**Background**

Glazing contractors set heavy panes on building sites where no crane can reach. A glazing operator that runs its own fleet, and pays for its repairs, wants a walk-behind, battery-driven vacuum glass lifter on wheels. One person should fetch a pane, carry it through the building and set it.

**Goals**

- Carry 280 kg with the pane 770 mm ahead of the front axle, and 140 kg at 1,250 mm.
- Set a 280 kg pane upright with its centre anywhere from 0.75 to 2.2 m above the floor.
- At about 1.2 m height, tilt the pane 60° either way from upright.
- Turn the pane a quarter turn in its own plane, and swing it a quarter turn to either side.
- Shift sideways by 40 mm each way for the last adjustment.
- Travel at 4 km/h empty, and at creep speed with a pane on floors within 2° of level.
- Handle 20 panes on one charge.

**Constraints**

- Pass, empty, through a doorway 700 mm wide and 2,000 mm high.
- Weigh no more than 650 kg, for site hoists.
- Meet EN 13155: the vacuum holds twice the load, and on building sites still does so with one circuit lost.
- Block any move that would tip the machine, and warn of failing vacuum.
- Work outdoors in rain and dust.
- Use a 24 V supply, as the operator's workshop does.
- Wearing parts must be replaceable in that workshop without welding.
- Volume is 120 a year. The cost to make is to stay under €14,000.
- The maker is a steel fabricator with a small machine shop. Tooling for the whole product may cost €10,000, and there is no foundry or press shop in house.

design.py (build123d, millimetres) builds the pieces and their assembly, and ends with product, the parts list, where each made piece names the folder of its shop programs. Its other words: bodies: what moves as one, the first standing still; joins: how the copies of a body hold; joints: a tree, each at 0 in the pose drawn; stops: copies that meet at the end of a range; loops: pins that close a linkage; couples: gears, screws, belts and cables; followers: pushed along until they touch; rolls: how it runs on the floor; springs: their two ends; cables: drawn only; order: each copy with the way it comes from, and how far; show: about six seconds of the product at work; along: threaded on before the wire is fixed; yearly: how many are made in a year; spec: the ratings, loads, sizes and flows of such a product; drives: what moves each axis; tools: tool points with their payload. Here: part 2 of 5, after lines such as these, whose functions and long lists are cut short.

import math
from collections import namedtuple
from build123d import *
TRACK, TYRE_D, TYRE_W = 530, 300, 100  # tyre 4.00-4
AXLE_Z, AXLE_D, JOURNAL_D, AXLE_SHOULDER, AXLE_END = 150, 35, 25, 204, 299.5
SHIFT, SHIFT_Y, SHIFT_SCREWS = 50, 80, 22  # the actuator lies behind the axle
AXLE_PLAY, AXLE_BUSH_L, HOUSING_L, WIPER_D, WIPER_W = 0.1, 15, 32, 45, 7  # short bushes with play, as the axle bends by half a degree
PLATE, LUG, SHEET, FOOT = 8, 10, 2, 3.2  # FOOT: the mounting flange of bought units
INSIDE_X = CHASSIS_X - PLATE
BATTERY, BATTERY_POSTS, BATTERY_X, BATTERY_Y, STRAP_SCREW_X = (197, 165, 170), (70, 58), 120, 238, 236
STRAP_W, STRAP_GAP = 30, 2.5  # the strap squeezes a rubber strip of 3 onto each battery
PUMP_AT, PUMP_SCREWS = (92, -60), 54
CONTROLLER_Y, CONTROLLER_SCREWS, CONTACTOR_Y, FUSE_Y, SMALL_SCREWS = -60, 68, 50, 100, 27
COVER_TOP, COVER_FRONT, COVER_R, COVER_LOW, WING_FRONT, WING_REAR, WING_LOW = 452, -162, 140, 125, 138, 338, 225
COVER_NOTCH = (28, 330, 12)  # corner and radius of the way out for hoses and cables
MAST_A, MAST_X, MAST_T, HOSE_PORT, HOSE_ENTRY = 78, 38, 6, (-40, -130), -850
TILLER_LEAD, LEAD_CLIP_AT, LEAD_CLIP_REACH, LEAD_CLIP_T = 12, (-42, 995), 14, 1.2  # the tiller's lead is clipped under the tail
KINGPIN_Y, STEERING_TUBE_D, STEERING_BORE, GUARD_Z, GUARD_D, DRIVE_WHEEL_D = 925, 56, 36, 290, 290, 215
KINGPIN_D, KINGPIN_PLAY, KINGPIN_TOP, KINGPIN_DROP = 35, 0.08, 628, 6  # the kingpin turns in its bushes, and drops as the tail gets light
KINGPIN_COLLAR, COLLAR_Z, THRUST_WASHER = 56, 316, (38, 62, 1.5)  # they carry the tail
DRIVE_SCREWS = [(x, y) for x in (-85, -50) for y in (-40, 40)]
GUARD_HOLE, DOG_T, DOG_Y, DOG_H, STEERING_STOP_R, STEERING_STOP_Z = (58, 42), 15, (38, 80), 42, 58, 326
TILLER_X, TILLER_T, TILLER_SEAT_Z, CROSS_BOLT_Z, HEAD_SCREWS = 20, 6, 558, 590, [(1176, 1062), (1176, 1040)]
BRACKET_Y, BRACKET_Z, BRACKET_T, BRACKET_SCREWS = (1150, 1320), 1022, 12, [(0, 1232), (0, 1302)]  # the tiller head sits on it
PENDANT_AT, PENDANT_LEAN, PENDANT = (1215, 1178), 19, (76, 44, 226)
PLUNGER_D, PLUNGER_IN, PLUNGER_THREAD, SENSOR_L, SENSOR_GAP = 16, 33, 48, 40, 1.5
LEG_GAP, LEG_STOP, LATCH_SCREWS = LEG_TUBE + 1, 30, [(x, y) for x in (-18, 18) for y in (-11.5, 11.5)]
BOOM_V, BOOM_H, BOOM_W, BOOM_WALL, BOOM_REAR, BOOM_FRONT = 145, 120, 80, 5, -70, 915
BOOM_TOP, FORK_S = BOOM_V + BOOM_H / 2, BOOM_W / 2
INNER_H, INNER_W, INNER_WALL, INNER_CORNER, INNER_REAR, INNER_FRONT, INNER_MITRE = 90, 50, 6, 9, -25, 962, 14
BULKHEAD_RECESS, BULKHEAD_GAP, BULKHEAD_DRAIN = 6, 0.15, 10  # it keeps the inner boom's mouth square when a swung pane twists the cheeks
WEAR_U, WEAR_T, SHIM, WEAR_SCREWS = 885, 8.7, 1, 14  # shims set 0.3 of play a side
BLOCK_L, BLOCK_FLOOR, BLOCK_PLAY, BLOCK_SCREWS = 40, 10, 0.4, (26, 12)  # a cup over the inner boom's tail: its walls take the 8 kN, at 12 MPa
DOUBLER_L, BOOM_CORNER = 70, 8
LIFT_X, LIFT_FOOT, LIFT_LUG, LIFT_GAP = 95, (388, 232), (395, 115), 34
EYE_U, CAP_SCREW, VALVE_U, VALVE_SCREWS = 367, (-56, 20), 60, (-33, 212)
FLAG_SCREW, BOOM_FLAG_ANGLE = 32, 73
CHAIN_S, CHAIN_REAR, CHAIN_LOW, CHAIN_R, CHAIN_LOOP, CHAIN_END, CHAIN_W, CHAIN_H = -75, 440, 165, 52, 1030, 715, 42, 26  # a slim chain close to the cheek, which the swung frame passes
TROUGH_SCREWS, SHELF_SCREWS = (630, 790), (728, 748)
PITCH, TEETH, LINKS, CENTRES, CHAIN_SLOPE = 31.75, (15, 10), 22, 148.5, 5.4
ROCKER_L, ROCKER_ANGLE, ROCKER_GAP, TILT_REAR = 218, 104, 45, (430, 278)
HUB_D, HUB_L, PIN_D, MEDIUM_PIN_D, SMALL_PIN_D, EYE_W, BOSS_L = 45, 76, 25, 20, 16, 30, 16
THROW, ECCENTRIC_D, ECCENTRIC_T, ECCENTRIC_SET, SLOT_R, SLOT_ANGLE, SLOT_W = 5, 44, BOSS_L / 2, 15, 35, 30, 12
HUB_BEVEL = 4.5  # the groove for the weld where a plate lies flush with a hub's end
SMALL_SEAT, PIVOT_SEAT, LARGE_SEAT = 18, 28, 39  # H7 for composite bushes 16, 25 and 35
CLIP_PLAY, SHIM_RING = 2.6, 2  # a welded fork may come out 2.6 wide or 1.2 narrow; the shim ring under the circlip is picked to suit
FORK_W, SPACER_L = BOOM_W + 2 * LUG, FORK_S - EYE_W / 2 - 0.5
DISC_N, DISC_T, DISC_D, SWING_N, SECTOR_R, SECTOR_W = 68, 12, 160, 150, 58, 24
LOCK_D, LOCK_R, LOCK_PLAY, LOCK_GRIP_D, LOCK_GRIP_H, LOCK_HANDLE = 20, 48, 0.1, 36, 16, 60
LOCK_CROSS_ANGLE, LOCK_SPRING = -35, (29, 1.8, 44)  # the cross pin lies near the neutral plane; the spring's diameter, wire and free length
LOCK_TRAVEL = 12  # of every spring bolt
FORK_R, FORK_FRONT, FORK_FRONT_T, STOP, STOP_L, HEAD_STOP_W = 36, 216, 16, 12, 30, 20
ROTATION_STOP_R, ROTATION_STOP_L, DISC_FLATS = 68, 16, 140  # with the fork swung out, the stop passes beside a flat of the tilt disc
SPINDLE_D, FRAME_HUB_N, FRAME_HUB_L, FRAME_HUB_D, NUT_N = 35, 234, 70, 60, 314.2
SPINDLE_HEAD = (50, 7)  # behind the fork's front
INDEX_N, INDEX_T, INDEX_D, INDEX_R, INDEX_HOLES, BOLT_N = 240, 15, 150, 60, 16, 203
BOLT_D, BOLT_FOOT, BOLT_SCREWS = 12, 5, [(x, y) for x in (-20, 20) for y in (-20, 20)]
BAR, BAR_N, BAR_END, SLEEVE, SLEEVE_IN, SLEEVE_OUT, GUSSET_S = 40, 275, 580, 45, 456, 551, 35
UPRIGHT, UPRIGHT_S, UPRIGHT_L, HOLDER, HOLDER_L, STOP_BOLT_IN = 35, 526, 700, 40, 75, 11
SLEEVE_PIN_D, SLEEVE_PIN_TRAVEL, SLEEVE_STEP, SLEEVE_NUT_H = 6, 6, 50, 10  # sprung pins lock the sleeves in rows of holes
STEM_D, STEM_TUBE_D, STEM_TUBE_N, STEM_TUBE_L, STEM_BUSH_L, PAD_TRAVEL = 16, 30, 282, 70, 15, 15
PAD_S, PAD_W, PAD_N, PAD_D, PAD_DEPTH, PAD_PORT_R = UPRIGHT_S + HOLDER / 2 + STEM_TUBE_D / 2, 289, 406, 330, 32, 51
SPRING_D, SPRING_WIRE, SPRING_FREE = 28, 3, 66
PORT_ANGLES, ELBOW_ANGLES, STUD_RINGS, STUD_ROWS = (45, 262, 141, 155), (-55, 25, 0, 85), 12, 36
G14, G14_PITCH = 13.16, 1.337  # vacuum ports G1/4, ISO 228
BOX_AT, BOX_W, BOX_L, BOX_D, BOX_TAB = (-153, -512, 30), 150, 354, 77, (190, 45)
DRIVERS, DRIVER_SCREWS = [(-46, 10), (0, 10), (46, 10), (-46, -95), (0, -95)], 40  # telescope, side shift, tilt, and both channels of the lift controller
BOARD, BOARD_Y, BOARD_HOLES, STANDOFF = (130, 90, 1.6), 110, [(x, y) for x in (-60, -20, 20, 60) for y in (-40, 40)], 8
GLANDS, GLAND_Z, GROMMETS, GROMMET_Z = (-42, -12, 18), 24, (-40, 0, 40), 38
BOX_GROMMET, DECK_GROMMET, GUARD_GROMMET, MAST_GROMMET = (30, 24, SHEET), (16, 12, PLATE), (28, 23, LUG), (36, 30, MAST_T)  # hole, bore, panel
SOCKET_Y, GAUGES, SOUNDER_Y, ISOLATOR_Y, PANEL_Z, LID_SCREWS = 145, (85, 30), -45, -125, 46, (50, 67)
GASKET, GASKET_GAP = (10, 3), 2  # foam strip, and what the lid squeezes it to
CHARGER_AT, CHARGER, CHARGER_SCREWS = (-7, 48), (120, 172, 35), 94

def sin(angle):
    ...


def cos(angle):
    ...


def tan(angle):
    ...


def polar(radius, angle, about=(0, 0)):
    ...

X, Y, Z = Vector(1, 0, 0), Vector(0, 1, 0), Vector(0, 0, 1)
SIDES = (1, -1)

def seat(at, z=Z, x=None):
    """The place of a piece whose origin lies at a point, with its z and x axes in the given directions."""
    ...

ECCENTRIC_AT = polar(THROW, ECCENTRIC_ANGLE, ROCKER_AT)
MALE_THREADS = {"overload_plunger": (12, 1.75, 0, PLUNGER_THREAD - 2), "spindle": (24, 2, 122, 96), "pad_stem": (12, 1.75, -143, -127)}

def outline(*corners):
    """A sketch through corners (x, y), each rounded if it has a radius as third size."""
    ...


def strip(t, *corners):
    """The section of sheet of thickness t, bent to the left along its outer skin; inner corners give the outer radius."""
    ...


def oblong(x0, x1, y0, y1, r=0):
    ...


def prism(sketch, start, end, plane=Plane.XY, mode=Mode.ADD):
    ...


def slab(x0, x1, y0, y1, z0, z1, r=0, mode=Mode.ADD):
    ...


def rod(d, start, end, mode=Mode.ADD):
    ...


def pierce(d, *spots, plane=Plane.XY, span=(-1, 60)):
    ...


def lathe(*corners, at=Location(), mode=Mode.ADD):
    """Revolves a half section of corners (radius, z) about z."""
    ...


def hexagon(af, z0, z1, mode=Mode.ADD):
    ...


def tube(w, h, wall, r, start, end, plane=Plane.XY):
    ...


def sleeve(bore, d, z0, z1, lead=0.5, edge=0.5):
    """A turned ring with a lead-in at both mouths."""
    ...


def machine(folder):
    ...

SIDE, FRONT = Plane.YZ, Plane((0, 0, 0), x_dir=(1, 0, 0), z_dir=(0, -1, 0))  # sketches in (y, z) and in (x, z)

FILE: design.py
# Steering


def make_kingpin():
    shoulder, tiller, top = (z - GUARD_Z for z in (COLLAR_Z, TILLER_SEAT_Z, KINGPIN_TOP))
    r, collar, stub = (KINGPIN_D - KINGPIN_PLAY) / 2, KINGPIN_COLLAR / 2, (25 - KINGPIN_PLAY) / 2  # before the chrome
    spigot = [(THRUST_WASHER[0] / 2 - 0.1, shoulder + z) for z in (0, 1)]  # it centres the thrust washer
    relief = [(r - 0.3, shoulder + 1), (r - 0.3, shoulder + 3), (r, shoulder + 3)]  # for the grinding wheel
    with BuildPart() as pin:
        lathe((0, 0), (17, 0), (18, 1), (18, LUG), (collar, LUG), (collar, shoulder), *spigot, *relief, (r, tiller - 1), (r - 1, tiller), (stub, tiller), (stub, top - 1), (stub - 1, top), (0, top))
        machine("kingpin")
    return pin.part


def make_guard_disc():
    with BuildPart() as disc:
        rod(GUARD_D, (0, 0, 0), (0, 0, LUG))
        pierce(36.3, (0, 0))
        pierce(11, *DRIVE_SCREWS)
        pierce(GUARD_GROMMET[0], GUARD_HOLE)
    return disc.part


def make_steering_dog():
    with BuildPart() as dog:
        prism(outline((DOG_Y[0], 0), (DOG_Y[1], 0), (STEERING_STOP_R + 2, DOG_H, 5), (DOG_Y[0], DOG_H, 2)), 0, DOG_T)
    return dog.part


def make_tiller_block():
    with BuildPart() as block:
        slab(-TILLER_X, TILLER_X, -25, 25, TILLER_SEAT_Z - CROSS_BOLT_Z, 25)
        machine("tiller_block")
    return block.part


TILLER_REAR_EDGE, TILLER_FRONT_EDGE = ((1044, 642), (1146, 982)), ((988, 660), (1099, 1030))


def make_tiller_plate():
    with BuildPart() as plate:
        prism(outline((896, 564, 10), (985, 564, 60), (*TILLER_REAR_EDGE[0], 60), (*TILLER_REAR_EDGE[1], 50), (1205, 1020, 8), (1205, 1092), (1232, 1096, 5), (1222, 1122, 8), (1170, 1100, 25), (1156, 1070), (*TILLER_FRONT_EDGE[1], 80), (*TILLER_FRONT_EDGE[0], 50), (945, 622, 40), (896, 620, 10)), 0, TILLER_T)
        pierce(10.5, (KINGPIN_Y, CROSS_BOLT_Z))
        pierce(6.6, *HEAD_SCREWS)
    return plate.part


def make_tiller_strip():
    with BuildPart() as web:
        slab(-TILLER_X, TILLER_X, -150, 150, 0, TILLER_T)
    return web.part


def make_tiller_back_strip():
    with BuildPart() as web:
        add(make_tiller_strip())
        machine("tiller_back_strip")
    return web.part


def make_tiller_bracket():
    front, rear = BRACKET_Y
    with BuildPart() as bracket:
        prism(outline((-TILLER_X, front), (TILLER_X, front), (TILLER_X, rear, 6), (-TILLER_X, rear, 6)), 0, BRACKET_T)
        pierce(9, *BRACKET_SCREWS)
    return bracket.part


def make_pendant_holder():
    x, back, lip = PENDANT[0] / 2 + 1 + SHEET, -PENDANT[1] / 2 - SHEET, PENDANT[1] / 2 + 1 + SHEET
    with BuildPart() as holder:
        prism(strip(SHEET, (14 - x, lip), (-x, lip, 4), (-x, back, 4), (x, back, 4), (x, lip, 4), (x - 14, lip)), 0, 85)
        prism(outline((4 - x, 85), (x - 4, 85), (x - 4, 118, 28), (4 - x, 118, 28)), -back - SHEET, -back, FRONT)
        prism(outline((4 - x, 0), (4 - x, -20), (-TILLER_X, -45), (-TILLER_X, -82), (TILLER_X, -82), (TILLER_X, -45), (x - 4, -20), (x - 4, 0)), -back - SHEET, -back, FRONT)
        pierce(6, (0, 40), plane=SIDE, span=(-x, x))
        pierce(4, (14, -36), (-14, -36), plane=FRONT, span=(-back - SHEET, -back))
    return holder.part


def make_pendant_rest():
    x, y = PENDANT[0] / 2 + 1 + SHEET, PENDANT[1] / 2
    half = [(x, -y), (x, y + 1 + SHEET, 4), (12, y + 1 + SHEET, 3), (12, -12, 11)]  # the slot takes the lead
    with BuildPart() as rest:
        prism(outline(*half, *((-c[0], *c[1:]) for c in half[::-1])), 0, SHEET)
    return rest.part


# Control box


def make_control_box():
    w, l, r = BOX_W / 2, BOX_L / 2, 2 * SHEET
    with BuildPart() as box:
        prism(strip(SHEET, (-w, BOX_D), (-w, 0, r), (w, 0, r), (w, BOX_D)), -l, l, FRONT)
        prism(oblong(-BOX_TAB[0] - 12, BOX_TAB[0] + 12, BOX_TAB[1] - 20, BOX_TAB[1] + 12, 3), -w, SHEET - w, SIDE)  # ears to the mast
        pierce(6.6, *((k * BOX_TAB[0], BOX_TAB[1]) for k in SIDES), plane=SIDE, span=(-w, 0))
        for d, y in ((16.3, SOCKET_Y), (22.3, ISOLATOR_Y), (22.3, SOUNDER_Y), *((10, y) for y in GAUGES)):
            pierce(d, (y, PANEL_Z), plane=SIDE, span=(0, w))
        machine("control_box")
    return box.part


def make_box_end(folder, d, spots):
    """An end wall, welded all round between the box's sides, with a flange for the lid's gasket."""
    with BuildPart() as end:
        prism(strip(SHEET, (0, SHEET), (0, BOX_D, 2 * SHEET), (-14, BOX_D)), SHEET - BOX_W / 2, BOX_W / 2 - SHEET, SIDE)
        fillet(end.edges().filter_by(Axis.Y).group_by(Axis.Z)[0], SHEET)
        pierce(d, *spots, plane=FRONT, span=(0, SHEET))
        machine(folder)
    return end.part


def make_control_box_top():
    return make_box_end("control_box_top", 16.3, [(x, GLAND_Z) for x in GLANDS])


def make_control_box_bottom():
    return make_box_end("control_box_bottom", BOX_GROMMET[0], [(x, GROMMET_Z) for x in GROMMETS])


def make_control_box_lid():
    r, top, low = 2 * SHEET, GASKET_GAP + SHEET, LID_SCREWS[1] - BOX_D - 8
    w, l = BOX_W / 2 + r, BOX_L / 2 + SHEET
    with BuildPart() as lid:
        prism(strip(SHEET, (l, low), (l, top, r), (-l, top, r), (-l, low)), r - w, w - r, SIDE)
        prism(strip(SHEET, (w, -7), (w, top, r), (-w, top, r), (-w, -7)), r - l, l - r, FRONT)
        pierce(4.5, *((k * LID_SCREWS[0], LID_SCREWS[1] - BOX_D) for k in SIDES), plane=FRONT, span=(-l, l))
    return lid.part


def make_charger_hood():
    w, top, deep = CHARGER[0] / 2 + 4, CHARGER_SCREWS + 16, CHARGER[2] + 3
    with BuildPart() as hood:
        prism(strip(SHEET, (-w, deep), (-w, 0, 4), (w, 0, 4), (w, deep)), 4 - top, top - 8, FRONT)
        prism(strip(SHEET, (top - 8, 0), (top, 0, 4), (top, deep)), 4 - w, w - 4, SIDE)
        pierce(4.5, (0, CHARGER_SCREWS), (0, -CHARGER_SCREWS), span=(0, SHEET))
    return hood.part


def make_interlock_board():
    with BuildPart() as board:
        slab(-BOARD[0] / 2, BOARD[0] / 2, -BOARD[1] / 2, BOARD[1] / 2, 0, BOARD[2])
        pierce(3.2, *BOARD_HOLES)
    return board.part


# Boom


def make_outer_boom():
    with BuildPart() as boom:
        tube(BOOM_H, BOOM_W, BOOM_WALL, BOOM_CORNER, BOOM_REAR, BOOM_FRONT, SIDE)
        machine("outer_boom")
    return boom.part


def make_boom_side():
    with BuildPart() as side:
        prism(outline((-62, 186, 8), (-84, -78, 78), (55, -84, 70), (130, 5, 40), (262, 22, 80), (480, 76, 120), (606, 104, 32), (606, 178, 32)), 0, LUG)
        pierce(66, (120, 66))
        pierce(48, (242, 66))
        machine("boom_side")
    return side.part


def make_lift_bridge():
    with BuildPart() as bridge:
        slab(-28, 28, 0, LIFT_X + LIFT_GAP / 2 + LUG - FORK_W / 2, 0, 20)
    return bridge.part


def make_lift_lug():
    with BuildPart() as lug:
        prism(outline((-28, 24), (-24, -24, 22), (24, -24, 22), (28, 24)), 0, LUG)
        machine("lift_lug")
    return lug.part


def make_lifting_eye():
    with BuildPart() as eye:
        prism(outline((-32, 0), (32, 0), (32, 84, 32), (-32, 84, 32)), 0, LUG)
        pierce(36, (0, 52))
        machine("lifting_eye")
    return eye.part


def make_boom_cap():
    with BuildPart() as cap:
        prism(strip(SHEET, (CAP_SCREW[0] - BOOM_REAR + 10, SHEET), (-SHEET - 2, SHEET, 4), (-SHEET - 2, -BOOM_H + 15)), -FORK_S, FORK_S)
        pierce(5.5, *((CAP_SCREW[0] - BOOM_REAR, k * CAP_SCREW[1]) for k in SIDES), plane=FRONT, span=(-SHEET, 0))
    return cap.part


def make_doubler(face):
    """A plate that stiffens one face of the boom's mouth."""
    mouth, half = BOOM_FRONT - WEAR_U, face / 2 - BOOM_CORNER
    with BuildPart() as plate:
        slab(mouth - DOUBLER_L, mouth, -half, half, 0, BOOM_WALL, 3)
        pierce(7, (0, WEAR_SCREWS), (0, -WEAR_SCREWS))
    return plate.part


def make_narrow_doubler():
    return make_doubler(BOOM_W)


def make_wide_doubler():
    return make_doubler(BOOM_H)


def make_wear_pad():
    with BuildPart() as pad:
        slab(-30, 30, -24, 24, 0, WEAR_T)
        pierce(7, (0, WEAR_SCREWS), (0, -WEAR_SCREWS))  # for heat-set inserts M6
    return pad.part


def make_wear_pad_shim():
    with BuildPart() as shim:
        slab(-30, 30, -24, 24, 0, SHIM, 2)
        pierce(6.6, (0, WEAR_SCREWS), (0, -WEAR_SCREWS))
    return shim.part


def make_inner_boom():
    with BuildPart() as boom:
        tube(INNER_H, INNER_W, INNER_WALL, INNER_CORNER, INNER_REAR, INNER_FRONT + 30, SIDE)
        split(bisect_by=Plane((INNER_FRONT, 0, 0), z_dir=(cos(INNER_MITRE), sin(INNER_MITRE), 0)), keep=Keep.BOTTOM)
    return boom.part


def make_inner_boom_end():
    with BuildPart() as end:
        slab(2 - INNER_H / 2, INNER_H / 2 - 2, 2 - INNER_W / 2, INNER_W / 2 - 2, 0, LUG, 6)
        machine("inner_boom_end")
    return end.part


def make_inner_boom_bulkhead():
    h, w = INNER_H / 2 - INNER_WALL - BULKHEAD_GAP, INNER_W / 2 - INNER_WALL - BULKHEAD_GAP
    with BuildPart() as bulkhead:
        slab(-h, h, -w, w, 0, LUG, 3)
        pierce(BULKHEAD_DRAIN, (1.5 * BULKHEAD_DRAIN - h, 0))
    return bulkhead.part


def make_slide_block():
    h, w = BOOM_H / 2 - BOOM_WALL - 0.5, FORK_S - BOOM_WALL - 0.5  # clear of the raw tube's tolerance
    a, b = INNER_H / 2 + BLOCK_PLAY, INNER_W / 2 + BLOCK_PLAY
    spots = [(k * BLOCK_SCREWS[0], j * BLOCK_SCREWS[1]) for k in SIDES for j in SIDES]
    with BuildPart() as block:
        slab(-h, h, -w, w, 0, BLOCK_L, 6)
        slab(-a, a, -b, b, BLOCK_FLOOR, BLOCK_L, 8.5, Mode.SUBTRACT)
        pierce(10, *spots)  # wider than the cup's play, so that the screws only keep it on
    return block.part


def make_cheek():
    with BuildPart() as cheek:
        prism(outline((402, 302, 16), (402, 246, 16), (800, 236, 200), (875, 226, 30), (920, 204, 8), (920, 76, 6), (842, 76, 24), (842, 26, 24), (1110, 28, 200), (1268, 38, 44), (1262, 108, 40), (985, 256, 200), (885, 292, 150)), 0, LUG)
        pierce(ECCENTRIC_D + 0.3, ECCENTRIC_AT)
        machine("cheek")
    return cheek.part


def make_cheek_packer():
    half = INNER_H / 2 - 8
    with BuildPart() as packer:
        prism(outline((922, -half), (INNER_FRONT + half * tan(INNER_MITRE), -half), (INNER_FRONT - half * tan(INNER_MITRE), half), (922, half)), 0, FORK_S - INNER_W / 2)
    return packer.part


def make_chain_shelf():
    edge = CHAIN_S - CHAIN_W / 2
    with BuildPart() as shelf:
        prism(outline((560, -FORK_W / 2), (560, edge, 12), (SHELF_SCREWS[1] + 12, edge, 5), (SHELF_SCREWS[1] + 12, -FORK_W / 2)), 0, 4)
        pierce(5.5, *((u, CHAIN_S) for u in SHELF_SCREWS))
    return shelf.part


def make_tilt_pin_boss():
    with BuildPart() as boss:
        sleeve(PIN_D + 0.3, 50, 0, BOSS_L, edge=1)
    return boss.part


# Pivots


def make_pivot_hub(bevel=HUB_BEVEL):
    with BuildPart() as hub:
        sleeve(PIVOT_SEAT, HUB_D, -HUB_L / 2, HUB_L / 2, lead=1, edge=bevel)
    return hub.part


def make_rocker_hub():
    return make_pivot_hub(1)  # its ends stand out for fillet welds


GROOVES = {16: (15.2, 1), 20: (19, 1.2), 25: (23.9, 1.2)}  # DIN 471: groove diameter, thickness of the clip


def pin_shank(d, grip):
    """Corners from under the head to the tip: a sliding fit and the circlip's groove."""
    r, (groove, clip) = d / 2 - 0.04, GROOVES[d]
    a, b = -grip - CLIP_PLAY, -grip - CLIP_PLAY - 0.1 - clip
    return (r, 0), (r, a), (groove / 2, a), (groove / 2, b), (r, b), (r, b - 2), (r - 1, b - 3), (0, b - 3)


def make_clevis_pin(grip, d=SMALL_PIN_D, head=(22, 4)):
    with BuildPart() as pin:
        lathe((0, head[1]), (head[0] / 2 - 1, head[1]), (head[0] / 2, head[1] - 1), (head[0] / 2, 0), *pin_shank(d, grip))
    return pin.part


def make_short_pin():
    return make_clevis_pin(LIFT_GAP + 2 * LUG)


def make_long_pin():
    return make_clevis_pin(FORK_W)


def make_stabiliser_pin():
    return make_clevis_pin(LEG_GAP + 2 * LUG)


def make_tilt_actuator_pin():
    return make_clevis_pin(FORK_W, MEDIUM_PIN_D, (26, 4))


def make_tilt_pin():
    return make_clevis_pin(FORK_W + BOSS_L, PIN_D, (36, 10))


def make_pivot_pin():
    with BuildPart() as pin:
        lathe((0, 8), (9, 8), (10, 7), (10, 0), *pin_shank(PIN_D, FORK_W))
    return pin.part


def make_pin_flag():
    with BuildPart() as flag:
        prism(outline((-21, -24, 20), (FLAG_SCREW + 13, -12, 11), (FLAG_SCREW + 13, 12, 11), (-21, 24, 20)), 0, MAST_T)
        pierce(20.2, (0, 0))
        pierce(9, (FLAG_SCREW, 0))
    return flag.part


def make_eye_spacer(pin=SMALL_PIN_D):
    with BuildPart() as spacer:
        sleeve(pin, pin + 8, 0, SPACER_L)
    return spacer.part


def make_tilt_eye_spacer():
    return make_eye_spacer(MEDIUM_PIN_D)


def make_chain_eccentric():
    r, rim, tail, top = ECCENTRIC_D / 2, ECCENTRIC_D / 2 + 8, SLOT_R + 14, ECCENTRIC_T + LUG
    with BuildPart() as eccentric:
        prism(outline((-rim, -rim, rim), (tail, -rim, 12), (tail, rim, 12), (-rim, rim, rim)), 0, ECCENTRIC_T)
        lathe((0, ECCENTRIC_T), (r, ECCENTRIC_T), (r, top - 0.5), (r - 0.5, top), (0, top))
        with BuildSketch():
            SlotArc(Edge.make_three_point_arc(*(polar(SLOT_R, k * SLOT_ANGLE) for k in (-1, 0, 1))), SLOT_W)
        extrude(amount=ECCENTRIC_T, mode=Mode.SUBTRACT)
        machine("chain_eccentric")
    return eccentric.part


def make_rocker_plate():
    with BuildPart() as plate:
        prism(outline((-40, -44, 40), (ROCKER_L + 20, -18, 17), (ROCKER_L + 20, 18, 17), (-40, 44, 40)), 0, PLATE)
        pierce(HUB_D + 0.3, (0, 0))
        machine("rocker_plate")
    return plate.part


# Head


def make_tilt_lug():
    with BuildPart() as lug:
        prism(outline((-35, -29, 28), (DISC_N, -50), (DISC_N, 50), (-35, 29, 28)), 0, 15)
        pierce(HUB_D + 0.3, (0, 0))
    return lug.part


def make_tilt_disc():
    with BuildPart() as disc:
        rod(DISC_D, (0, 0, 0), (0, 0, DISC_T))
        slab(-DISC_D, DISC_D, -DISC_FLATS / 2, DISC_FLATS / 2, 0, DISC_T, mode=Mode.INTERSECT)
    return disc.part


def make_swing_sector():
    root, r = DISC_N + DISC_T - SWING_N, SECTOR_R
    with BuildPart() as sector:
        prism(outline((root, -r), (r, -r, r), (r, r, r), (root, r)), 0, DISC_T)
        pierce(HUB_D + 0.3, (0, 0))
        machine("swing_sector")
    return sector.part


def make_swing_lock_pin():
    r, length = (LOCK_D - LOCK_PLAY) / 2, FORK_W / 2 + SECTOR_W + DISC_T  # through the lower fork plate and both sectors
    with BuildPart() as pin:
        lathe((0, 0), (r - 1.5, 0), (r, 1.5), (r, length - 0.5), (r - 0.5, length), (0, length))
        machine("swing_lock_pin")
    return pin.part


def make_swing_lock_grip():
    r, rim, neck = LOCK_D / 2, LOCK_GRIP_D / 2, 2 * SECTOR_W - LOCK_TRAVEL  # the neck guides the spring and ends the lift
    with BuildPart() as grip:
        lathe((r + 0.5, 0), (rim - 3, 0), (rim, 3), (rim, LOCK_GRIP_H - 1), (rim - 1, LOCK_GRIP_H), (r + 2.3, LOCK_GRIP_H), (r + 2.3, neck - 0.5), (r + 1.8, neck), (r + 0.5, neck), (r, neck - 0.5), (r, 0.5))
        machine("swing_lock_grip")
    return grip.part


def make_swing_lock_spring():
    d, wire, _ = LOCK_SPRING
    with BuildPart() as spring:
        rod(d, (0, 0, 0), (0, 0, 2 * SECTOR_W - LOCK_GRIP_H))
        pierce(d - 2 * wire, (0, 0))
    return spring.part


def fork_outline(r, shoulder):
    front = FORK_FRONT + FORK_FRONT_T - SWING_N
    return outline((-r, -r, r), (shoulder, -r), (58, -32), (front, -32), (front, 32), (58, 32), (shoulder, r), (-r, r, r))


def make_upper_fork_plate():
    with BuildPart() as plate:
        prism(fork_outline(FORK_R, 46), 0, LUG)
        machine("upper_fork_plate")
    return plate.part


def make_lower_fork_plate():
    with BuildPart() as plate:
        prism(fork_outline(LOCK_R + LOCK_D / 2 + 8, 12), 0, LUG)
        machine("lower_fork_plate")
    return plate.part


def make_fork_front():
    half = [(32, -FORK_S), (32, HEAD_STOP_W / 2, 4), (70, HEAD_STOP_W / 2, 2), (70, 24, 4), (32, FORK_S)]  # the ears stop the frame's rotation
    with BuildPart() as front:
        prism(outline(*half, *((-c[0], *c[1:]) for c in half[::-1])), 0, FORK_FRONT_T)
        pierce(SPINDLE_D + 0.2, (0, 0))
    return front.part


def make_spindle():
    r, (d, _, tip, root) = SPINDLE_D / 2 - 0.03, MALE_THREADS["spindle"]
    shoulder, head, tail = FRAME_HUB_N + FRAME_HUB_L + 2.2 - FORK_FRONT, SPINDLE_HEAD[0] / 2, SPINDLE_HEAD[1]  # the head holds it, and is welded all round
    with BuildPart() as spindle:
        lathe((0, -tail), (head - 1, -tail), (head, 1 - tail), (head, 0), (r, 0), (r, shoulder - 1), (r - 1, shoulder), (10.5, shoulder), (10.5, root - 2), (d / 2, root - 2), (d / 2, tip - 1.5), (10.5, tip), (0, tip))
        machine("spindle")
    return spindle.part


def make_frame_hub():
    with BuildPart() as hub:
        sleeve(LARGE_SEAT, FRAME_HUB_D, 0, FRAME_HUB_L, lead=1.5, edge=1)
    return hub.part


def make_index_disc():
    with BuildPart() as disc:
        rod(INDEX_D, (0, 0, 0), (0, 0, INDEX_T))
        pierce(FRAME_HUB_D + 0.3, (0, 0))
        machine("index_disc")
    return disc.part


def make_gusset():
    with BuildPart() as gusset:
        prism(outline((0, 4), (4, 0), (34, 0), (34, 4), (4, 42), (0, 42)), 0, MAST_T)
    return gusset.part


def make_crossbar_half():
    with BuildPart() as bar:
        tube(BAR, BAR, 3, 5, 23, BAR_END)
        rod(FRAME_HUB_D, (-BAR, 0, 0), (BAR, 0, 0), Mode.SUBTRACT)  # saddle on the hub
        machine("crossbar_half")
    return bar.part


def make_crossbar_sleeve():
    with BuildPart() as slider:
        tube(SLEEVE, SLEEVE, SHEET, 4, 0, SLEEVE_OUT - SLEEVE_IN)
        machine("crossbar_sleeve")
    return slider.part


def make_upright():
    with BuildPart() as post:
        tube(UPRIGHT, UPRIGHT, 3, 5, -UPRIGHT_L / 2, UPRIGHT_L / 2)
        machine("upright")
    return post.part


def make_holder_sleeve():
    with BuildPart() as slider:
        tube(HOLDER, HOLDER, SHEET, 4, -HOLDER_L / 2, HOLDER_L / 2)
        machine("holder_sleeve")
    return slider.part


def make_stem_tube():
    with BuildPart() as guide:
        sleeve(SMALL_SEAT, STEM_TUBE_D, 0, STEM_TUBE_L)
    return guide.part


def make_pad_stem():
    shoulder, rear = STEM_TUBE_N + STEM_TUBE_L + PAD_TRAVEL - PAD_N, STEM_TUBE_N - PAD_N
    r, (d, _, tip, root) = (STEM_D - 0.05) / 2, MALE_THREADS["pad_stem"]
    with BuildPart() as stem:
        lathe((0, 0), (10, 0), (10.5, -0.5), (10.5, shoulder), (r, shoulder), (r, rear + 0.5), (r - 0.5, rear), (4.7, rear), (4.7, root), (d / 2, root), (d / 2, tip + 1.2), (4.8, tip), (0, tip))
        machine("pad_stem")
    return stem.part


def make_pad_spring():
    with BuildPart() as spring:
        rod(SPRING_D, (0, 0, 0), (0, 0, PAD_N - STEM_TUBE_N - STEM_TUBE_L))
        pierce(SPRING_D - 2 * SPRING_WIRE, (0, 0))
    return spring.part


PAD_PLATE = [(70, 0), (70, 8), (145, 8), (145, 14), (10, 14), (10, 19)]  # radius and height, from the back round to the boss
PAD_SCREW_SEAT = 10  # with its sealing ring, the head stays under the studs


def make_pad_plate():
    with BuildPart() as plate:
        lathe((4.5, 0), *PAD_PLATE, (7, 19), (7, PAD_SCREW_SEAT), (4.5, PAD_SCREW_SEAT))
        machine("pad_plate")
    return plate.part


def make_suction_pad():
    r, face = PAD_D / 2, 19
    with BuildPart() as pad:
        lathe((70, 2), (r - 18, 4, 5), (r - 10, 15), (r, PAD_DEPTH - 2), (r, PAD_DEPTH), (r - 1.5, PAD_DEPTH), (r - 16, face + 1), (r - 18, face), (10, face), *PAD_PLATE[-2:0:-1])
        with BuildSketch(Plane.XY.offset(face)):  # rings of studs grip the glass, and the air leaves between them
            for k in range(STUD_RINGS):
                Circle(r - 21 - 10 * k)
                Circle(r - 28 - 10 * k, mode=Mode.SUBTRACT)
            with PolarLocations(82, STUD_ROWS, 180 / STUD_ROWS):
                Rectangle(134, 2, mode=Mode.SUBTRACT)
            with Locations((PAD_PORT_R + 4.5, 0)):
                Rectangle(29, 29, mode=Mode.SUBTRACT)
        extrude(amount=1.5)
        pierce(16, (PAD_PORT_R, 0), span=(14, PAD_DEPTH))
    return pad.part


# Standard parts

CLINCH_NUTS = {4: (5.4, 7.9, 2), 6: (8.7, 11, 4)}  # shank, body and its height
CAP_HEADS = {5: (8.5, 4), 6: (10, 5), 8: (13, 6), 10: (16, 8)}  # head and key
BUTTON_HEADS = {3: (5.7, 1.65, 2), 4: (7.6, 2.2, 2.5), 5: (9.5, 2.75, 3), 6: (10.5, 3.3, 4), 8: (14, 4.4, 5)}  # head, height and key
NYLOC_NUTS = {3: (5.5, 2.4, 4), 4: (7, 3.2, 5), 6: (10, 5.2, 7), 10: (16, 8.4, 11.4), 12: (18, 10.8, 14.4)}  # across flats, hexagon and whole height


def shank(d, length):
    return (d / 2, 0), (d / 2, 0.5 - length), (d / 2 - 0.5, -length), (0, -length)


def make_cap_screw(d, length):
    head, key = CAP_HEADS[d]
    with BuildPart() as screw:
        lathe((0, d), (0.45 * head, d), (head / 2, 0.9 * d), (head / 2, 0), *shank(d, length))
        hexagon(key, 0.45 * d, d, Mode.SUBTRACT)
    return screw.part


def make_button_screw(d, length):
    head, high, key = BUTTON_HEADS[d]
    with BuildPart() as screw:
        lathe((0, high), (0.27 * head, high), (0.43 * head, 0.55 * high), (head / 2, 0.15 * high), (head / 2, 0), *shank(d, length))
        hexagon(key, 0.4 * high, high, Mode.SUBTRACT)
    return screw.part


def make_hexagon_bolt(d, length):
    af, high = {8: (13, 5.3), 10: (16, 6.4)}[d]
    with BuildPart() as bolt:
        lathe((0, 0), *shank(d, length))
        hexagon(af, 0, high)
    return bolt.part


def make_set_screw():
    with BuildPart() as screw:
        lathe((0, 0), *shank(8, 10))
        hexagon(4, -4, 0, Mode.SUBTRACT)
    return screw.part


def make_shoulder_screw():
    with BuildPart() as screw:  # ISO 7379, 16 x 20, M12
        lathe((0, 31), (11, 31), (12, 30), (12, 20), (7.99, 20), (7.99, 0), *shank(12, 18))
        hexagon(8, 25, 31, Mode.SUBTRACT)
    return screw.part


def make_nut(d, af, high):
    with BuildPart() as nut:
        hexagon(af, 0, high)
        pierce(d, (0, 0))
    return nut.part


def make_nyloc_nut(d):
    af, flats, high = NYLOC_NUTS[d]
    with BuildPart() as nut:
        hexagon(af, 0, flats)
        lathe((0, flats), (0.47 * af, flats), (0.4 * af, high), (0, high))
        pierce(d, (0, 0))
    return nut.part


def make_castle_nut():
    with BuildPart() as nut:  # DIN 937, M24 x 2
        hexagon(36, 0, 15)
        rod(34, (0, 0, 15), (0, 0, 22))
        pierce(24, (0, 0))
        for angle in (0, 60, 120):
            prism(Rot(0, 0, angle) * oblong(-20, 20, -2.75, 2.75), 15, 22, mode=Mode.SUBTRACT)
    return nut.part


def make_spring_pin():
    with BuildPart() as pin:  # ISO 8752, 5 x 32
        sleeve(3, 5, -16, 16, 0.1, 0.4)
    return pin.part


def make_ring(bore, d, high):
    with BuildPart() as ring:
        rod(d, (0, 0, 0), (0, 0, high))
        pierce(bore, (0, 0))
    return ring.part


def make_insert():
    with BuildPart() as insert:  # heat-set, M6 x 6
        lathe((3, 0), (3.5, 0), (3.5, -6), (3, -6))
    return insert.part


def make_clinch_nut(d):
    neck, body, high = CLINCH_NUTS[d]
    with BuildPart() as nut:
        lathe((d / 2, -0.9), (neck / 2, -0.9), (neck / 2, 0), (body / 2, 0), (body / 2, high), (d / 2, high))
    return nut.part


def make_clinch_stud(d, length):
    with BuildPart() as post:
        lathe((0, 0), (d / 2, 0), (d / 2, length - 0.4), (d / 2 - 0.4, length), (0, length))
    return post.part


def make_circlip(d):
    groove, t = GROOVES[d]
    with BuildPart() as clip:
        rod(1.2 * d, (-0.03 * d, 0, 0), (-0.03 * d, 0, t))
        slab(0.45 * d, 0.72 * d, -0.25 * d, 0.25 * d, 0, t, 1.5)
        pierce(groove, (0, 0))
        pierce(1.7, (0.61 * d, 0.15 * d), (0.61 * d, -0.15 * d))
        slab(0, d, -0.6, 0.6, 0, t, mode=Mode.SUBTRACT)
    return clip.part


def make_flanged_bush(bore, d, length, flange):
    wall, r = (d - bore) / 2, (d + 0.06) / 2  # wrapped bushes are sold oversize for a seat H7
    with BuildPart() as bush:
        lathe((bore / 2, wall), (flange / 2, wall), (flange / 2, 0), (r, 0), (r, wall + 0.6 - length), (r - 0.3, wall - length), (bore / 2, wall - length))
    return bush.part


def make_wrapped_bush(bore, d, length):
    r = (d + 0.06) / 2
    with BuildPart() as bush:
        lathe((bore / 2, 0), (r - 0.3, 0), (r, 0.6), (r, length - 0.6), (r - 0.3, length), (bore / 2, length))
    return bush.part


def make_wiper():
    lip, r = (AXLE_D - AXLE_PLAY) / 2, (WIPER_D + 0.1) / 2  # its lip as it lies on the axle
    with BuildPart() as wiper:
        lathe((lip + 1, 0), (r - 0.4, 0), (r, 0.6), (r, WIPER_W), (r - 1.5, WIPER_W), (r - 2, 3), (lip + 0.6, WIPER_W), (lip, WIPER_W))
    return wiper.part


def make_drain_plug():
    with BuildPart() as plug:  # DIN 908, G1/4
        lathe((0, 3), (8.5, 3), (9, 2.5), (9, 0), *shank(G14, 12))
        hexagon(6, -4, 3, Mode.SUBTRACT)
    return plug.part


def make_grease_nipple():
    with BuildPart() as nipple:  # DIN 71412 A, M6 x 1
        lathe((0, 10.5), (1.6, 10.5), (3.25, 7.9), (3.25, 6.8), (2.45, 5.8), (2.45, 4.4), (3, 3), (3, 0), *shank(6, 5.5)[1:])
        hexagon(7, 0, 3)
        pierce(2.5, (0, 0), span=(-5.5, 3))
    return nipple.part


def make_lead_clip():
    t, r = LEAD_CLIP_T, TILLER_LEAD / 2
    with BuildPart() as clip:
        rod(2 * (r + t), (0, -5, r + t), (0, 5, r + t))
        slab(0, LEAD_CLIP_REACH + 5, -5, 5, 0, 2 * t)
        rod(2 * r, (0, -5, r + t), (0, 5, r + t), Mode.SUBTRACT)
        pierce(4.4, (LEAD_CLIP_REACH, 0))
    return clip.part


def make_grommet(hole, bore, panel):
    a, b, c, lip = bore / 2, hole / 2, hole / 2 + 3.5, hole / 2 + hole / 16
    with BuildPart() as grommet:
        lathe((a, -panel - 2.2), (b, -panel - 2.2), (lip, -panel - 0.6), (lip, -panel), (b, -panel), (b, 0), (c, 0), (c, 2.2), (a, 2.2))
    return grommet.part


def make_gland(lead, holes=(0,)):
    with BuildPart() as gland:
        lathe((0, 24), (7, 24), (9.5, 19), (9.5, 0), (8, 0), (8, -8), (0, -8))
        hexagon(20, 0, 5)
        hexagon(20, 9, 18)
        pierce(9.5, (0, 0), span=(-8, 14))
        pierce(lead, *((0, y) for y in holes))  # its seal, as the cap draws it onto the lead
    return gland.part


def make_sleeve_pin_housing():
    length = SLEEVE_NUT_H + 1.5  # it ends within the sleeve's wall
    with BuildPart() as housing:
        lathe((0, 0), *shank(12, length))
        hexagon(17, 0, 8)
        pierce(SLEEVE_PIN_D + 0.2, (0, 0), span=(-length - 1, 9))
    return housing.part


def make_sleeve_pin():
    r, tip = SLEEVE_PIN_D / 2, -SLEEVE_NUT_H - 1.5 - SLEEVE_PIN_TRAVEL
    with BuildPart() as pin:
        lathe((0, 27), (12.5, 27, 3), (12.5, 9), (r, 9), (r, tip + 0.5), (r - 0.5, tip), (0, tip))
    return pin.part


# Wheels and drives, as bought


def make_tyre():
    r, w = TYRE_D / 2, TYRE_W / 2
    tread = [(r - 5 * deep - (z / 22) ** 2, z + k) for z in (-30, -15, 0, 15, 30) for deep, k in ((0, -3), (1, -1.5), (1, 1.5), (0, 3))]
    with BuildPart() as tyre:
        lathe((62, -36), (68, -38), (100, -w - 1.2, 30), (r - 6, -w + 5, 9), *tread, (r - 6, w - 5, 9), (100, w + 1.2, 30), (68, 38), (62, 36))
        for k, (ring, z) in ((k, spot) for k in SIDES for spot in ((114, w - 2), (130, w - 4))):  # rings on the side walls
            lathe((ring, k * z), (ring + 2, k * z), (ring + 2, k * w), (ring, k * w), mode=Mode.SUBTRACT)
    return tyre.part


def make_wheel_rim():
    with BuildPart() as rim:
        lathe((26, -43), (30, -43), (30, -3), (52, -3, 6), (59, -37), (68, -42), (68, -38), (62, -36), (62, 36), (68, 38), (68, 42), (59, 37), (52, 3, 6), (30, 3), (30, 33), (26, 33), (26, 17.8), (22, 17.8), (22, -27.8), (26, -27.8))
    return rim.part


def make_wheel_bearings():
    inner = AXLE_SHOULDER + LUG - TRACK / 2
    with BuildPart() as core:  # two bearings 6205-2RS on their spacer
        lathe((12.5, inner), (17, inner), (17, -43), (25.9, -43), (25.9, -28), (16, -28), (16, 18), (25.9, 18), (25.9, 33), (17, 33), (17, 35), (12.5, 35))
    return core.part

def make_drive_motor():
    top = GUARD_Z - DRIVE_WHEEL_D / 2
    with BuildPart() as motor:  # its axis is x
        lathe((0, -125), (55, -125, 6), (60, -95), (88, -90, 8), (88, -37), (78, -37), (78, 37), (86, 37), (86, 100, 10), (66, 108), (0, 108), at=seat((0, 0, 0), X))
        prism(outline((-70, 0), (70, 0), (55, top), (-55, top)), -72, -60, SIDE)
        slab(-98, -37, -55, 55, top - 16, top, 8)
        slab(42, 95, -30, 60, 70, 112, 6)  # terminal box
        pierce(10, *DRIVE_SCREWS, span=(top - 16, top))
    return motor.part


def make_drive_brake():
    with BuildPart() as brake:
        lathe((0, 0), (60, 0), (60, 24, 3), (30, 24), (30, 27), (0, 27))
        for angle in range(30, 390, 90):
            rod(12, (*polar(48, angle), 24), (*polar(48, angle), 28))
    return brake.part


def make_drive_wheel():
    with BuildPart() as wheel:
        lathe((78.2, -35), (DRIVE_WHEEL_D / 2, -35, 8), (DRIVE_WHEEL_D / 2, 35, 8), (78.2, 35))
    return wheel.part


def eye(z, width, toward, pin=SMALL_PIN_D):
    """An actuator's pin eye at z, with its neck toward the body."""
    r = pin / 2 + 7
    prism(outline((-r, z + 26 * toward), (-r, z - r * toward, r), (r, z - r * toward, r), (r, z + 26 * toward)), -width / 2, width / 2, FRONT)
    pierce(pin + 0.1, (0, z), plane=FRONT, span=(-width, width))


def make_actuator_rod(length, inside, width):
    with BuildPart() as piston:
        rod(28, (0, 0, inside), (0, 0, length - 24))
        eye(length, width, -1)
    return piston.part


def make_lift_motor():
    with BuildPart() as motor:
        eye(0, LIFT_GAP - 1, 1)
        slab(-32, 112, -35, 35, 26, 78, 24)
        lathe((0, 78), (37, 78), (37, 228), (39, 228), (39, 246, 5), (0, 246), at=Pos(70, 0, 0))
    return motor.part


def make_lift_tube():
    with BuildPart() as barrel:
        slab(-28, 28, -24, 24, 78, 715, 9)
        for y in (-10, 10):  # flutes
            slab(-29, -26.5, y - 2, y + 2, 78, 715, mode=Mode.SUBTRACT)
        slab(-26, 26, -22, 22, 715, 725, 12)
        pierce(28.2, (0, 0), span=(90, 725))
    return barrel.part


def make_telescope_actuator():
    with BuildPart() as body:
        eye(0, EYE_W, 1)
        slab(-24, 106, -32, 32, 24, 72, 20)
        lathe((0, -18), (35, -18, 6), (35, 222, 14), (0, 222), at=Pos(72, 0, 0))
        rod(42, (0, 0, 72), (0, 0, 630))
        pierce(28.2, (0, 0), span=(80, 630))
    return body.part


def make_tilt_actuator():
    casing = oblong(-30, 106, -36, 36, 22)
    with BuildPart() as body:
        eye(0, EYE_W, 1, MEDIUM_PIN_D)
        with BuildPart() as gearbox:
            prism(casing, 24, 104)
            fillet(gearbox.edges().group_by(Axis.Z)[0], 8)
            prism(casing - oblong(-29, 105, -35, 35, 21), 52, 53.5, mode=Mode.SUBTRACT)  # seam of the gear cover
            for x, y in ((x, k * 20) for x in (32, 86) for k in SIDES):  # its sunk screws
                pierce(11, (x, y), span=(24, 32))
                rod(8.5, (x, y, 27), (x, y, 32))
        with BuildPart() as can:
            slab(32, 106, -35, 35, 104, 262, 20)
            fillet(can.edges().group_by(Axis.Z)[-1], 8)
            prism(oblong(30, 108, -37, 37) - oblong(33, 105, -34, 34, 19), 248, 249.5, mode=Mode.SUBTRACT)  # seam of the end cap
            for x, y in ((x, k * 20) for x in (47, 91) for k in SIDES):  # its sunk screws
                pierce(9, (x, y), span=(257, 262))
                rod(7, (x, y, 257), (x, y, 260))
        slab(-28, 28, -26, 26, 104, 448, 12)
        for x, y in ((j * 9, k * 26) for j in SIDES for k in SIDES):  # flutes
            slab(x - 1.5, x + 1.5, y - 1.5, y + 1.5, 104, 448, mode=Mode.SUBTRACT)
        rod(44, (0, 0, 448), (0, 0, 460))
        for x, d in ((52, 22), (84, 16)):  # sockets for power and signal
            rod(d, (x, 0, 262), (x, 0, 276))
        pierce(28.2, (0, 0), span=(96, 460))
    return body.part


def make_shift_actuator():
    with BuildPart() as body:
        slab(-20, 72, -32, 32, 0, 42, 8)
        slab(-20, 20, -20, 20, 42, 250, 8)
        rod(48, (46, 0, 42), (46, 0, 140))
        pierce(20.2, (0, 0), span=(50, 250))
        pierce(6, (0, SHIFT_SCREWS), (0, -SHIFT_SCREWS), span=(0, 12))
    return body.part


def make_shift_rod():
    end = INSIDE_X + AXLE_SHOULDER
    with BuildPart() as piston:
        rod(20, (0, 0, 50 + SHIFT), (0, 0, end))
        pierce(8, (0, 0), span=(end - 16, end))
    return piston.part


def pitch_radius(teeth):
    return PITCH / 2 / sin(180 / teeth)


def chain_rollers():
    """The rollers' centres, clockwise from the top of the large sprocket, and the angles of the first roller on the large and on the small one."""
    r1, r2 = map(pitch_radius, TEETH)
    lean = math.degrees(math.asin((r1 - r2) / CENTRES))
    wrap = TEETH[1] * (0.5 - lean / 180)
    run = (LINKS - wrap - TEETH[0] * (0.5 + lean / 180)) / 2
    step, rollers = CENTRES * cos(lean) / run, []
    for k in range(LINKS):
        if k < run:
            rollers.append(polar(k * step, -lean, polar(r1, 90 - lean)))
        elif k < run + wrap:
            rollers.append(polar(r2, 90 - lean - (k - run) * 360 / TEETH[1], (CENTRES, 0)))
        elif k < 2 * run + wrap:
            rollers.append(polar((k - run - wrap) * step, 180 + lean, polar(r2, lean - 90, (CENTRES, 0))))
        else:
            rollers.append(polar(r1, lean - 90 - (k - 2 * run - wrap) * 360 / TEETH[0]))
    return rollers, (90 - lean, 90 - lean - (math.ceil(run) - run) * 360 / TEETH[1])


def make_tilt_chain():
    rollers = chain_rollers()[0]
    with BuildPart() as chain:
        for k, (a, b) in enumerate(zip(rollers, rollers[1:] + rollers[:1])):
            r = 15 if k % 2 else 13
            plate = Pos(*a) * Rot(0, 0, math.degrees(math.atan2(b[1] - a[1], b[0] - a[0]))) * oblong(-r, math.dist(a, b) + r, -r, r, r)
            for z0, z1 in ((9.5, 14.3), (-14.3, -9.5)) if k % 2 else ((14.3, 19.1), (-19.1, -14.3)):
                prism(plate, z0, z1)
            lathe((0, -21.8), (4.8, -21.8), (4.8, -10), (9.5, -10), (9.5, 10), (4.8, 10), (4.8, 21.8), (0, 21.8), at=Pos(*a))
    return chain.part


def make_sprocket(teeth):
    r, half, gap = pitch_radius(teeth), 8.8, 9.8
    with BuildPart() as wheel:
        rod(2 * r + 14, (0, 0, -half), (0, 0, half))
        for k in range(teeth):
            prism(Rot(0, 0, 360 * k / teeth) * outline((r - 2 * gap, 0, gap), *(polar(42, j * 30, (r - 2 * gap, 0)) for j in SIDES)), -half, half, mode=Mode.SUBTRACT)
        pierce(HUB_D + 0.1, (0, 0), span=(-half, half))
    return wheel.part


def make_cable_chain():
    top, h, w = CHAIN_LOW + 2 * CHAIN_R, CHAIN_H / 2, CHAIN_W / 2
    band = lambda half, more=0: strip(2 * half, (CHAIN_REAR + 12 - more, CHAIN_LOW - half), (CHAIN_LOOP + CHAIN_R + half, CHAIN_LOW - half, CHAIN_R + half), (CHAIN_LOOP + CHAIN_R + half, top + half, CHAIN_R + half), (CHAIN_END - more, top + half))
    joints = [Pos(u, CHAIN_LOW) for u in range(CHAIN_LOOP, CHAIN_REAR + 30, -30)] + [Pos(u, top) for u in range(CHAIN_LOOP, CHAIN_END + 50, -30)]
    joints += [Pos(*polar(CHAIN_R, angle, (CHAIN_LOOP, CHAIN_LOW + CHAIN_R))) * Rot(0, 0, angle + 90) for angle in (-54, -18, 18, 54)]
    with BuildPart() as chain:
        prism(band(h), -w, w)
        prism(band(h - 3, 1), 4 - w, w - 4, mode=Mode.SUBTRACT)
        add([joint * Solid.make_box(9, CHAIN_H + 4, CHAIN_W - 8, Plane((-4.5, -h - 2, 4 - w))) for joint in joints], mode=Mode.SUBTRACT)
        slab(CHAIN_END, CHAIN_END + 45, top + h - 6, top + h, -w, w)  # steel end bracket
        pierce(5, *((u, 0) for u in SHELF_SCREWS), plane=FRONT, span=(-top - h, -top))
    return chain.part


def make_chain_trough():
    low, w = CHAIN_LOW - CHAIN_H / 2 - 0.3, CHAIN_W / 2 + 0.5
    with BuildPart() as trough:
        slab(CHAIN_REAR, BOOM_FRONT, low - 2, low + 8, -w - 2, w + 2)
        slab(CHAIN_REAR, CHAIN_REAR + 11, low, low + CHAIN_H + 2, -w - 2, w + 2)  # fixed end
        slab(CHAIN_REAR + 11, BOOM_FRONT, low, low + 8, -w, w, mode=Mode.SUBTRACT)
        slab(CHAIN_REAR, CHAIN_REAR + 11, low + 2, low + CHAIN_H - 1, 3 - w, w - 3, mode=Mode.SUBTRACT)
        for u in TROUGH_SCREWS:  # brackets to the boom
            slab(u - 12, u + 12, low - 2, low, w, -CHAIN_S - FORK_S)
            slab(u - 12, u + 12, CHAIN_LOW - 35, low, -CHAIN_S - FORK_S - FOOT, -CHAIN_S - FORK_S)
            pierce(5.5, (u, CHAIN_LOW - 26))
    return trough.part


# Locks, as bought


def make_bolt_housing(d, axis, wall, nose, width, foot, hole, screws):
    r = d / 2 + wall
    with BuildPart() as housing:
        slab(-26, 26, -width / 2, width / 2, 0, foot, 4)
        prism(outline((-r, 0), (r, 0), (r, axis + r, 6), (-r, axis + r, 6)), -26, nose, SIDE)
        rod(d + 0.2, (-24, 0, axis), (nose, 0, axis), Mode.SUBTRACT)
        slab(-18, 6, -4.2, 4.2, axis, axis + r, mode=Mode.SUBTRACT)
        pierce(hole, *screws, span=(0, foot))
    return housing.part


def make_latch_housing():
    return make_bolt_housing(10, 8, 1.5, 26, 34, FOOT, 5.5, LATCH_SCREWS)


def make_rotation_bolt_housing():
    return make_bolt_housing(BOLT_D, INDEX_R - FORK_W / 2, 4, INDEX_N - BOLT_N - 2, 54, BOLT_FOOT, 6.6, BOLT_SCREWS)


def make_latch_bolt():
    with BuildPart() as bolt:
        rod(10, (-10, 0, 8), (37, 0, 8))
        rod(8, (0, 0, 8), (0, 0, 20))
        slab(-50, 6, -5, 5, 17, 22, 4)
    return bolt.part


def make_rotation_bolt():
    axis, high = INDEX_R - FORK_W / 2, 36
    with BuildPart() as bolt:
        rod(BOLT_D, (-10, 0, axis), (INDEX_N + 8 - BOLT_N, 0, axis))
        rod(8, (0, 0, axis), (0, 0, high + 2))
        rod(8, (4, 0, high), (-20, 0, high))
        rod(14, (-16, 0, high), (-62, 0, high))
    return bolt.part


# Electrics and vacuum, as bought


def footed(w, length, screws, hole, t=FOOT):
    slab(-w / 2, w / 2, -length / 2, length / 2, 0, t, 3)
    pierce(hole, (0, screws), (0, -screws))


def make_battery_pad():
    with BuildPart() as pad:
        slab(-75, 75, -STRAP_W / 2, STRAP_W / 2, -3, 0)
    return pad.part


def make_edge_grommet():
    x, top, r = COVER_NOTCH
    arch = lambda more: outline((x + more, WING_LOW + 4), (x + more, top + more, r + more), (-x - more, top + more, r + more), (-x - more, WING_LOW + 4))
    with BuildPart() as guard:
        prism(arch(6) - arch(-2), -1.5, SHEET + 1.5)
        prism(arch(7) - arch(0), 0.1, SHEET - 0.1, mode=Mode.SUBTRACT)  # its lips pinch the sheet
    return guard.part


def make_battery():
    w, d, h = BATTERY
    with BuildPart() as battery:
        slab(-w / 2, w / 2, -d / 2, d / 2, 0, h, 6)
        fillet(battery.edges().filter_by(Plane.XY), 3)
        for k in SIDES:
            rod(16, (k * BATTERY_POSTS[0], -BATTERY_POSTS[1], h), (k * BATTERY_POSTS[0], -BATTERY_POSTS[1], h + 14))
    return battery.part


def make_vacuum_pump():
    with BuildPart() as pump:
        footed(64, 122, PUMP_SCREWS, 5.5)
        slab(-30, 30, 0, 44, FOOT, 92, 8)
        rod(54, (0, -46, 34), (0, 0, 34))
        rod(10, (0, 22, 92), (0, 22, 104))  # inlet
        rod(12, (20, 22, 92), (20, 22, 100))  # silencer
    return pump.part


def make_traction_controller():
    with BuildPart() as controller:
        footed(84, 150, CONTROLLER_SCREWS, 5.5)
        slab(-42, 42, -60, 60, FOOT, 42, 6)
        for x in (-30, -10, 10, 30):
            rod(12, (x, 45, 42), (x, 45, 52))
        slab(-22, 22, -50, -34, 42, 52, 2)
    return controller.part


def make_contactor():
    with BuildPart() as contactor:
        footed(36, 68, SMALL_SCREWS, 5.5)
        slab(-18, 18, -20, 20, FOOT, 70, 4)
        for k in SIDES:
            rod(10, (0, k * 12, 70), (0, k * 12, 82))
    return contactor.part


def make_fuse_holder():
    with BuildPart() as holder:
        footed(26, 68, SMALL_SCREWS, 5.5)
        slab(-13, 13, -20, 20, FOOT, 26, 3)
        for k in SIDES:
            rod(10, (0, k * 12, 26), (0, k * 12, 38))
    return holder.part


def make_blade_fuses():
    with BuildPart() as holder:
        footed(26, 68, SMALL_SCREWS, 5.5)
        slab(-13, 13, -20, 20, FOOT, 26, 3)
        for x, y in ((j * 7, k * 12) for j in SIDES for k in SIDES):
            rod(7, (x, y, 26), (x, y, 34))
    return holder.part


def make_lid_gasket():
    (wide, thick), w, l = GASKET, BOX_W / 2, BOX_L / 2 - 3
    with BuildPart() as gasket:
        prism(oblong(-w, w, -l, l) - oblong(wide - w, w - wide, wide - l, l - wide), GASKET_GAP - thick, GASKET_GAP)
    return gasket.part


def make_lift_controller():
    half = (DRIVERS[4][0] - DRIVERS[3][0]) / 2
    with BuildPart() as controller:
        slab(-half - 21, half + 21, -45, 45, 0, FOOT, 3)
        slab(-half - 21, half + 21, -35, 35, FOOT, 22, 2)
        slab(-half - 18, half + 18, -33, -21, 22, 30)
        slab(-half - 18, half + 18, 23, 33, 22, 28)
        pierce(3.4, *((j * half, k * DRIVER_SCREWS) for j in SIDES for k in SIDES))
    return controller.part


def make_motor_driver():
    with BuildPart() as driver:
        footed(42, 90, DRIVER_SCREWS, 3.4)
        slab(-21, 21, -35, 35, FOOT, 22, 2)
        slab(-18, 18, -33, -21, 22, 30)
        slab(-18, 18, 23, 33, 22, 28)
    return driver.part


def make_charger():
    w, h, d = CHARGER
    with BuildPart() as charger:
        footed(40, 2 * CHARGER_SCREWS + 14, CHARGER_SCREWS, 4.5, 4.2)
        slab(-w / 2, w / 2, -h / 2, h / 2, 0, d, 10)
        fillet(charger.edges().group_by(Axis.Z)[-1], 6)
    return charger.part


def make_site_plug():
    with BuildPart() as plug:
        lathe((0, 0), (22, 0), (22, 34), (26, 34), (26, 44), (23, 46), (22, 90), (14, 112), (10, 122), (0, 122))
    return plug.part


def make_panel_unit(thread, stem, d, high, edge):
    """A round unit with a threaded stem through a panel."""
    with BuildPart() as unit:
        lathe((0, high), (d / 2, high, edge), (d / 2, 0), *shank(thread, stem))
    return unit.part


def make_isolator():
    with BuildPart() as switch:
        lathe((0, 14), (20, 14, 4), (20, 0), *shank(22, 26))
        slab(-22, 22, -5, 5, 14, 36, 4)
    return switch.part


def make_overload_switch():
    with BuildPart() as sensor:
        lathe((0, 0), (5.5, 0), (6, 0.5), (6, SENSOR_L - 4), (4, SENSOR_L - 4), (3, SENSOR_L), (0, SENSOR_L))
    return sensor.part


def tiller_shell(inset=0):
    with BuildPart() as shell:
        for y, half, low, top in ((1206, 30, 1020, 1088), (1262, 46, 1016, 1098), (1380, 60, 1012, 1106), (1455, 66, 1010, 1106)):
            with BuildSketch(Plane((0, y, (low + top) / 2), x_dir=X, z_dir=-Y)):
                RectangleRounded(2 * (half - inset), top - low, 18)
        loft()
    return shell.part


def make_tiller_button():
    with BuildPart() as button:
        slab(-16, 16, -24, 24, 0, 7, 6)
        fillet(button.edges().group_by(Axis.Z)[-1], 2)
    return button.part
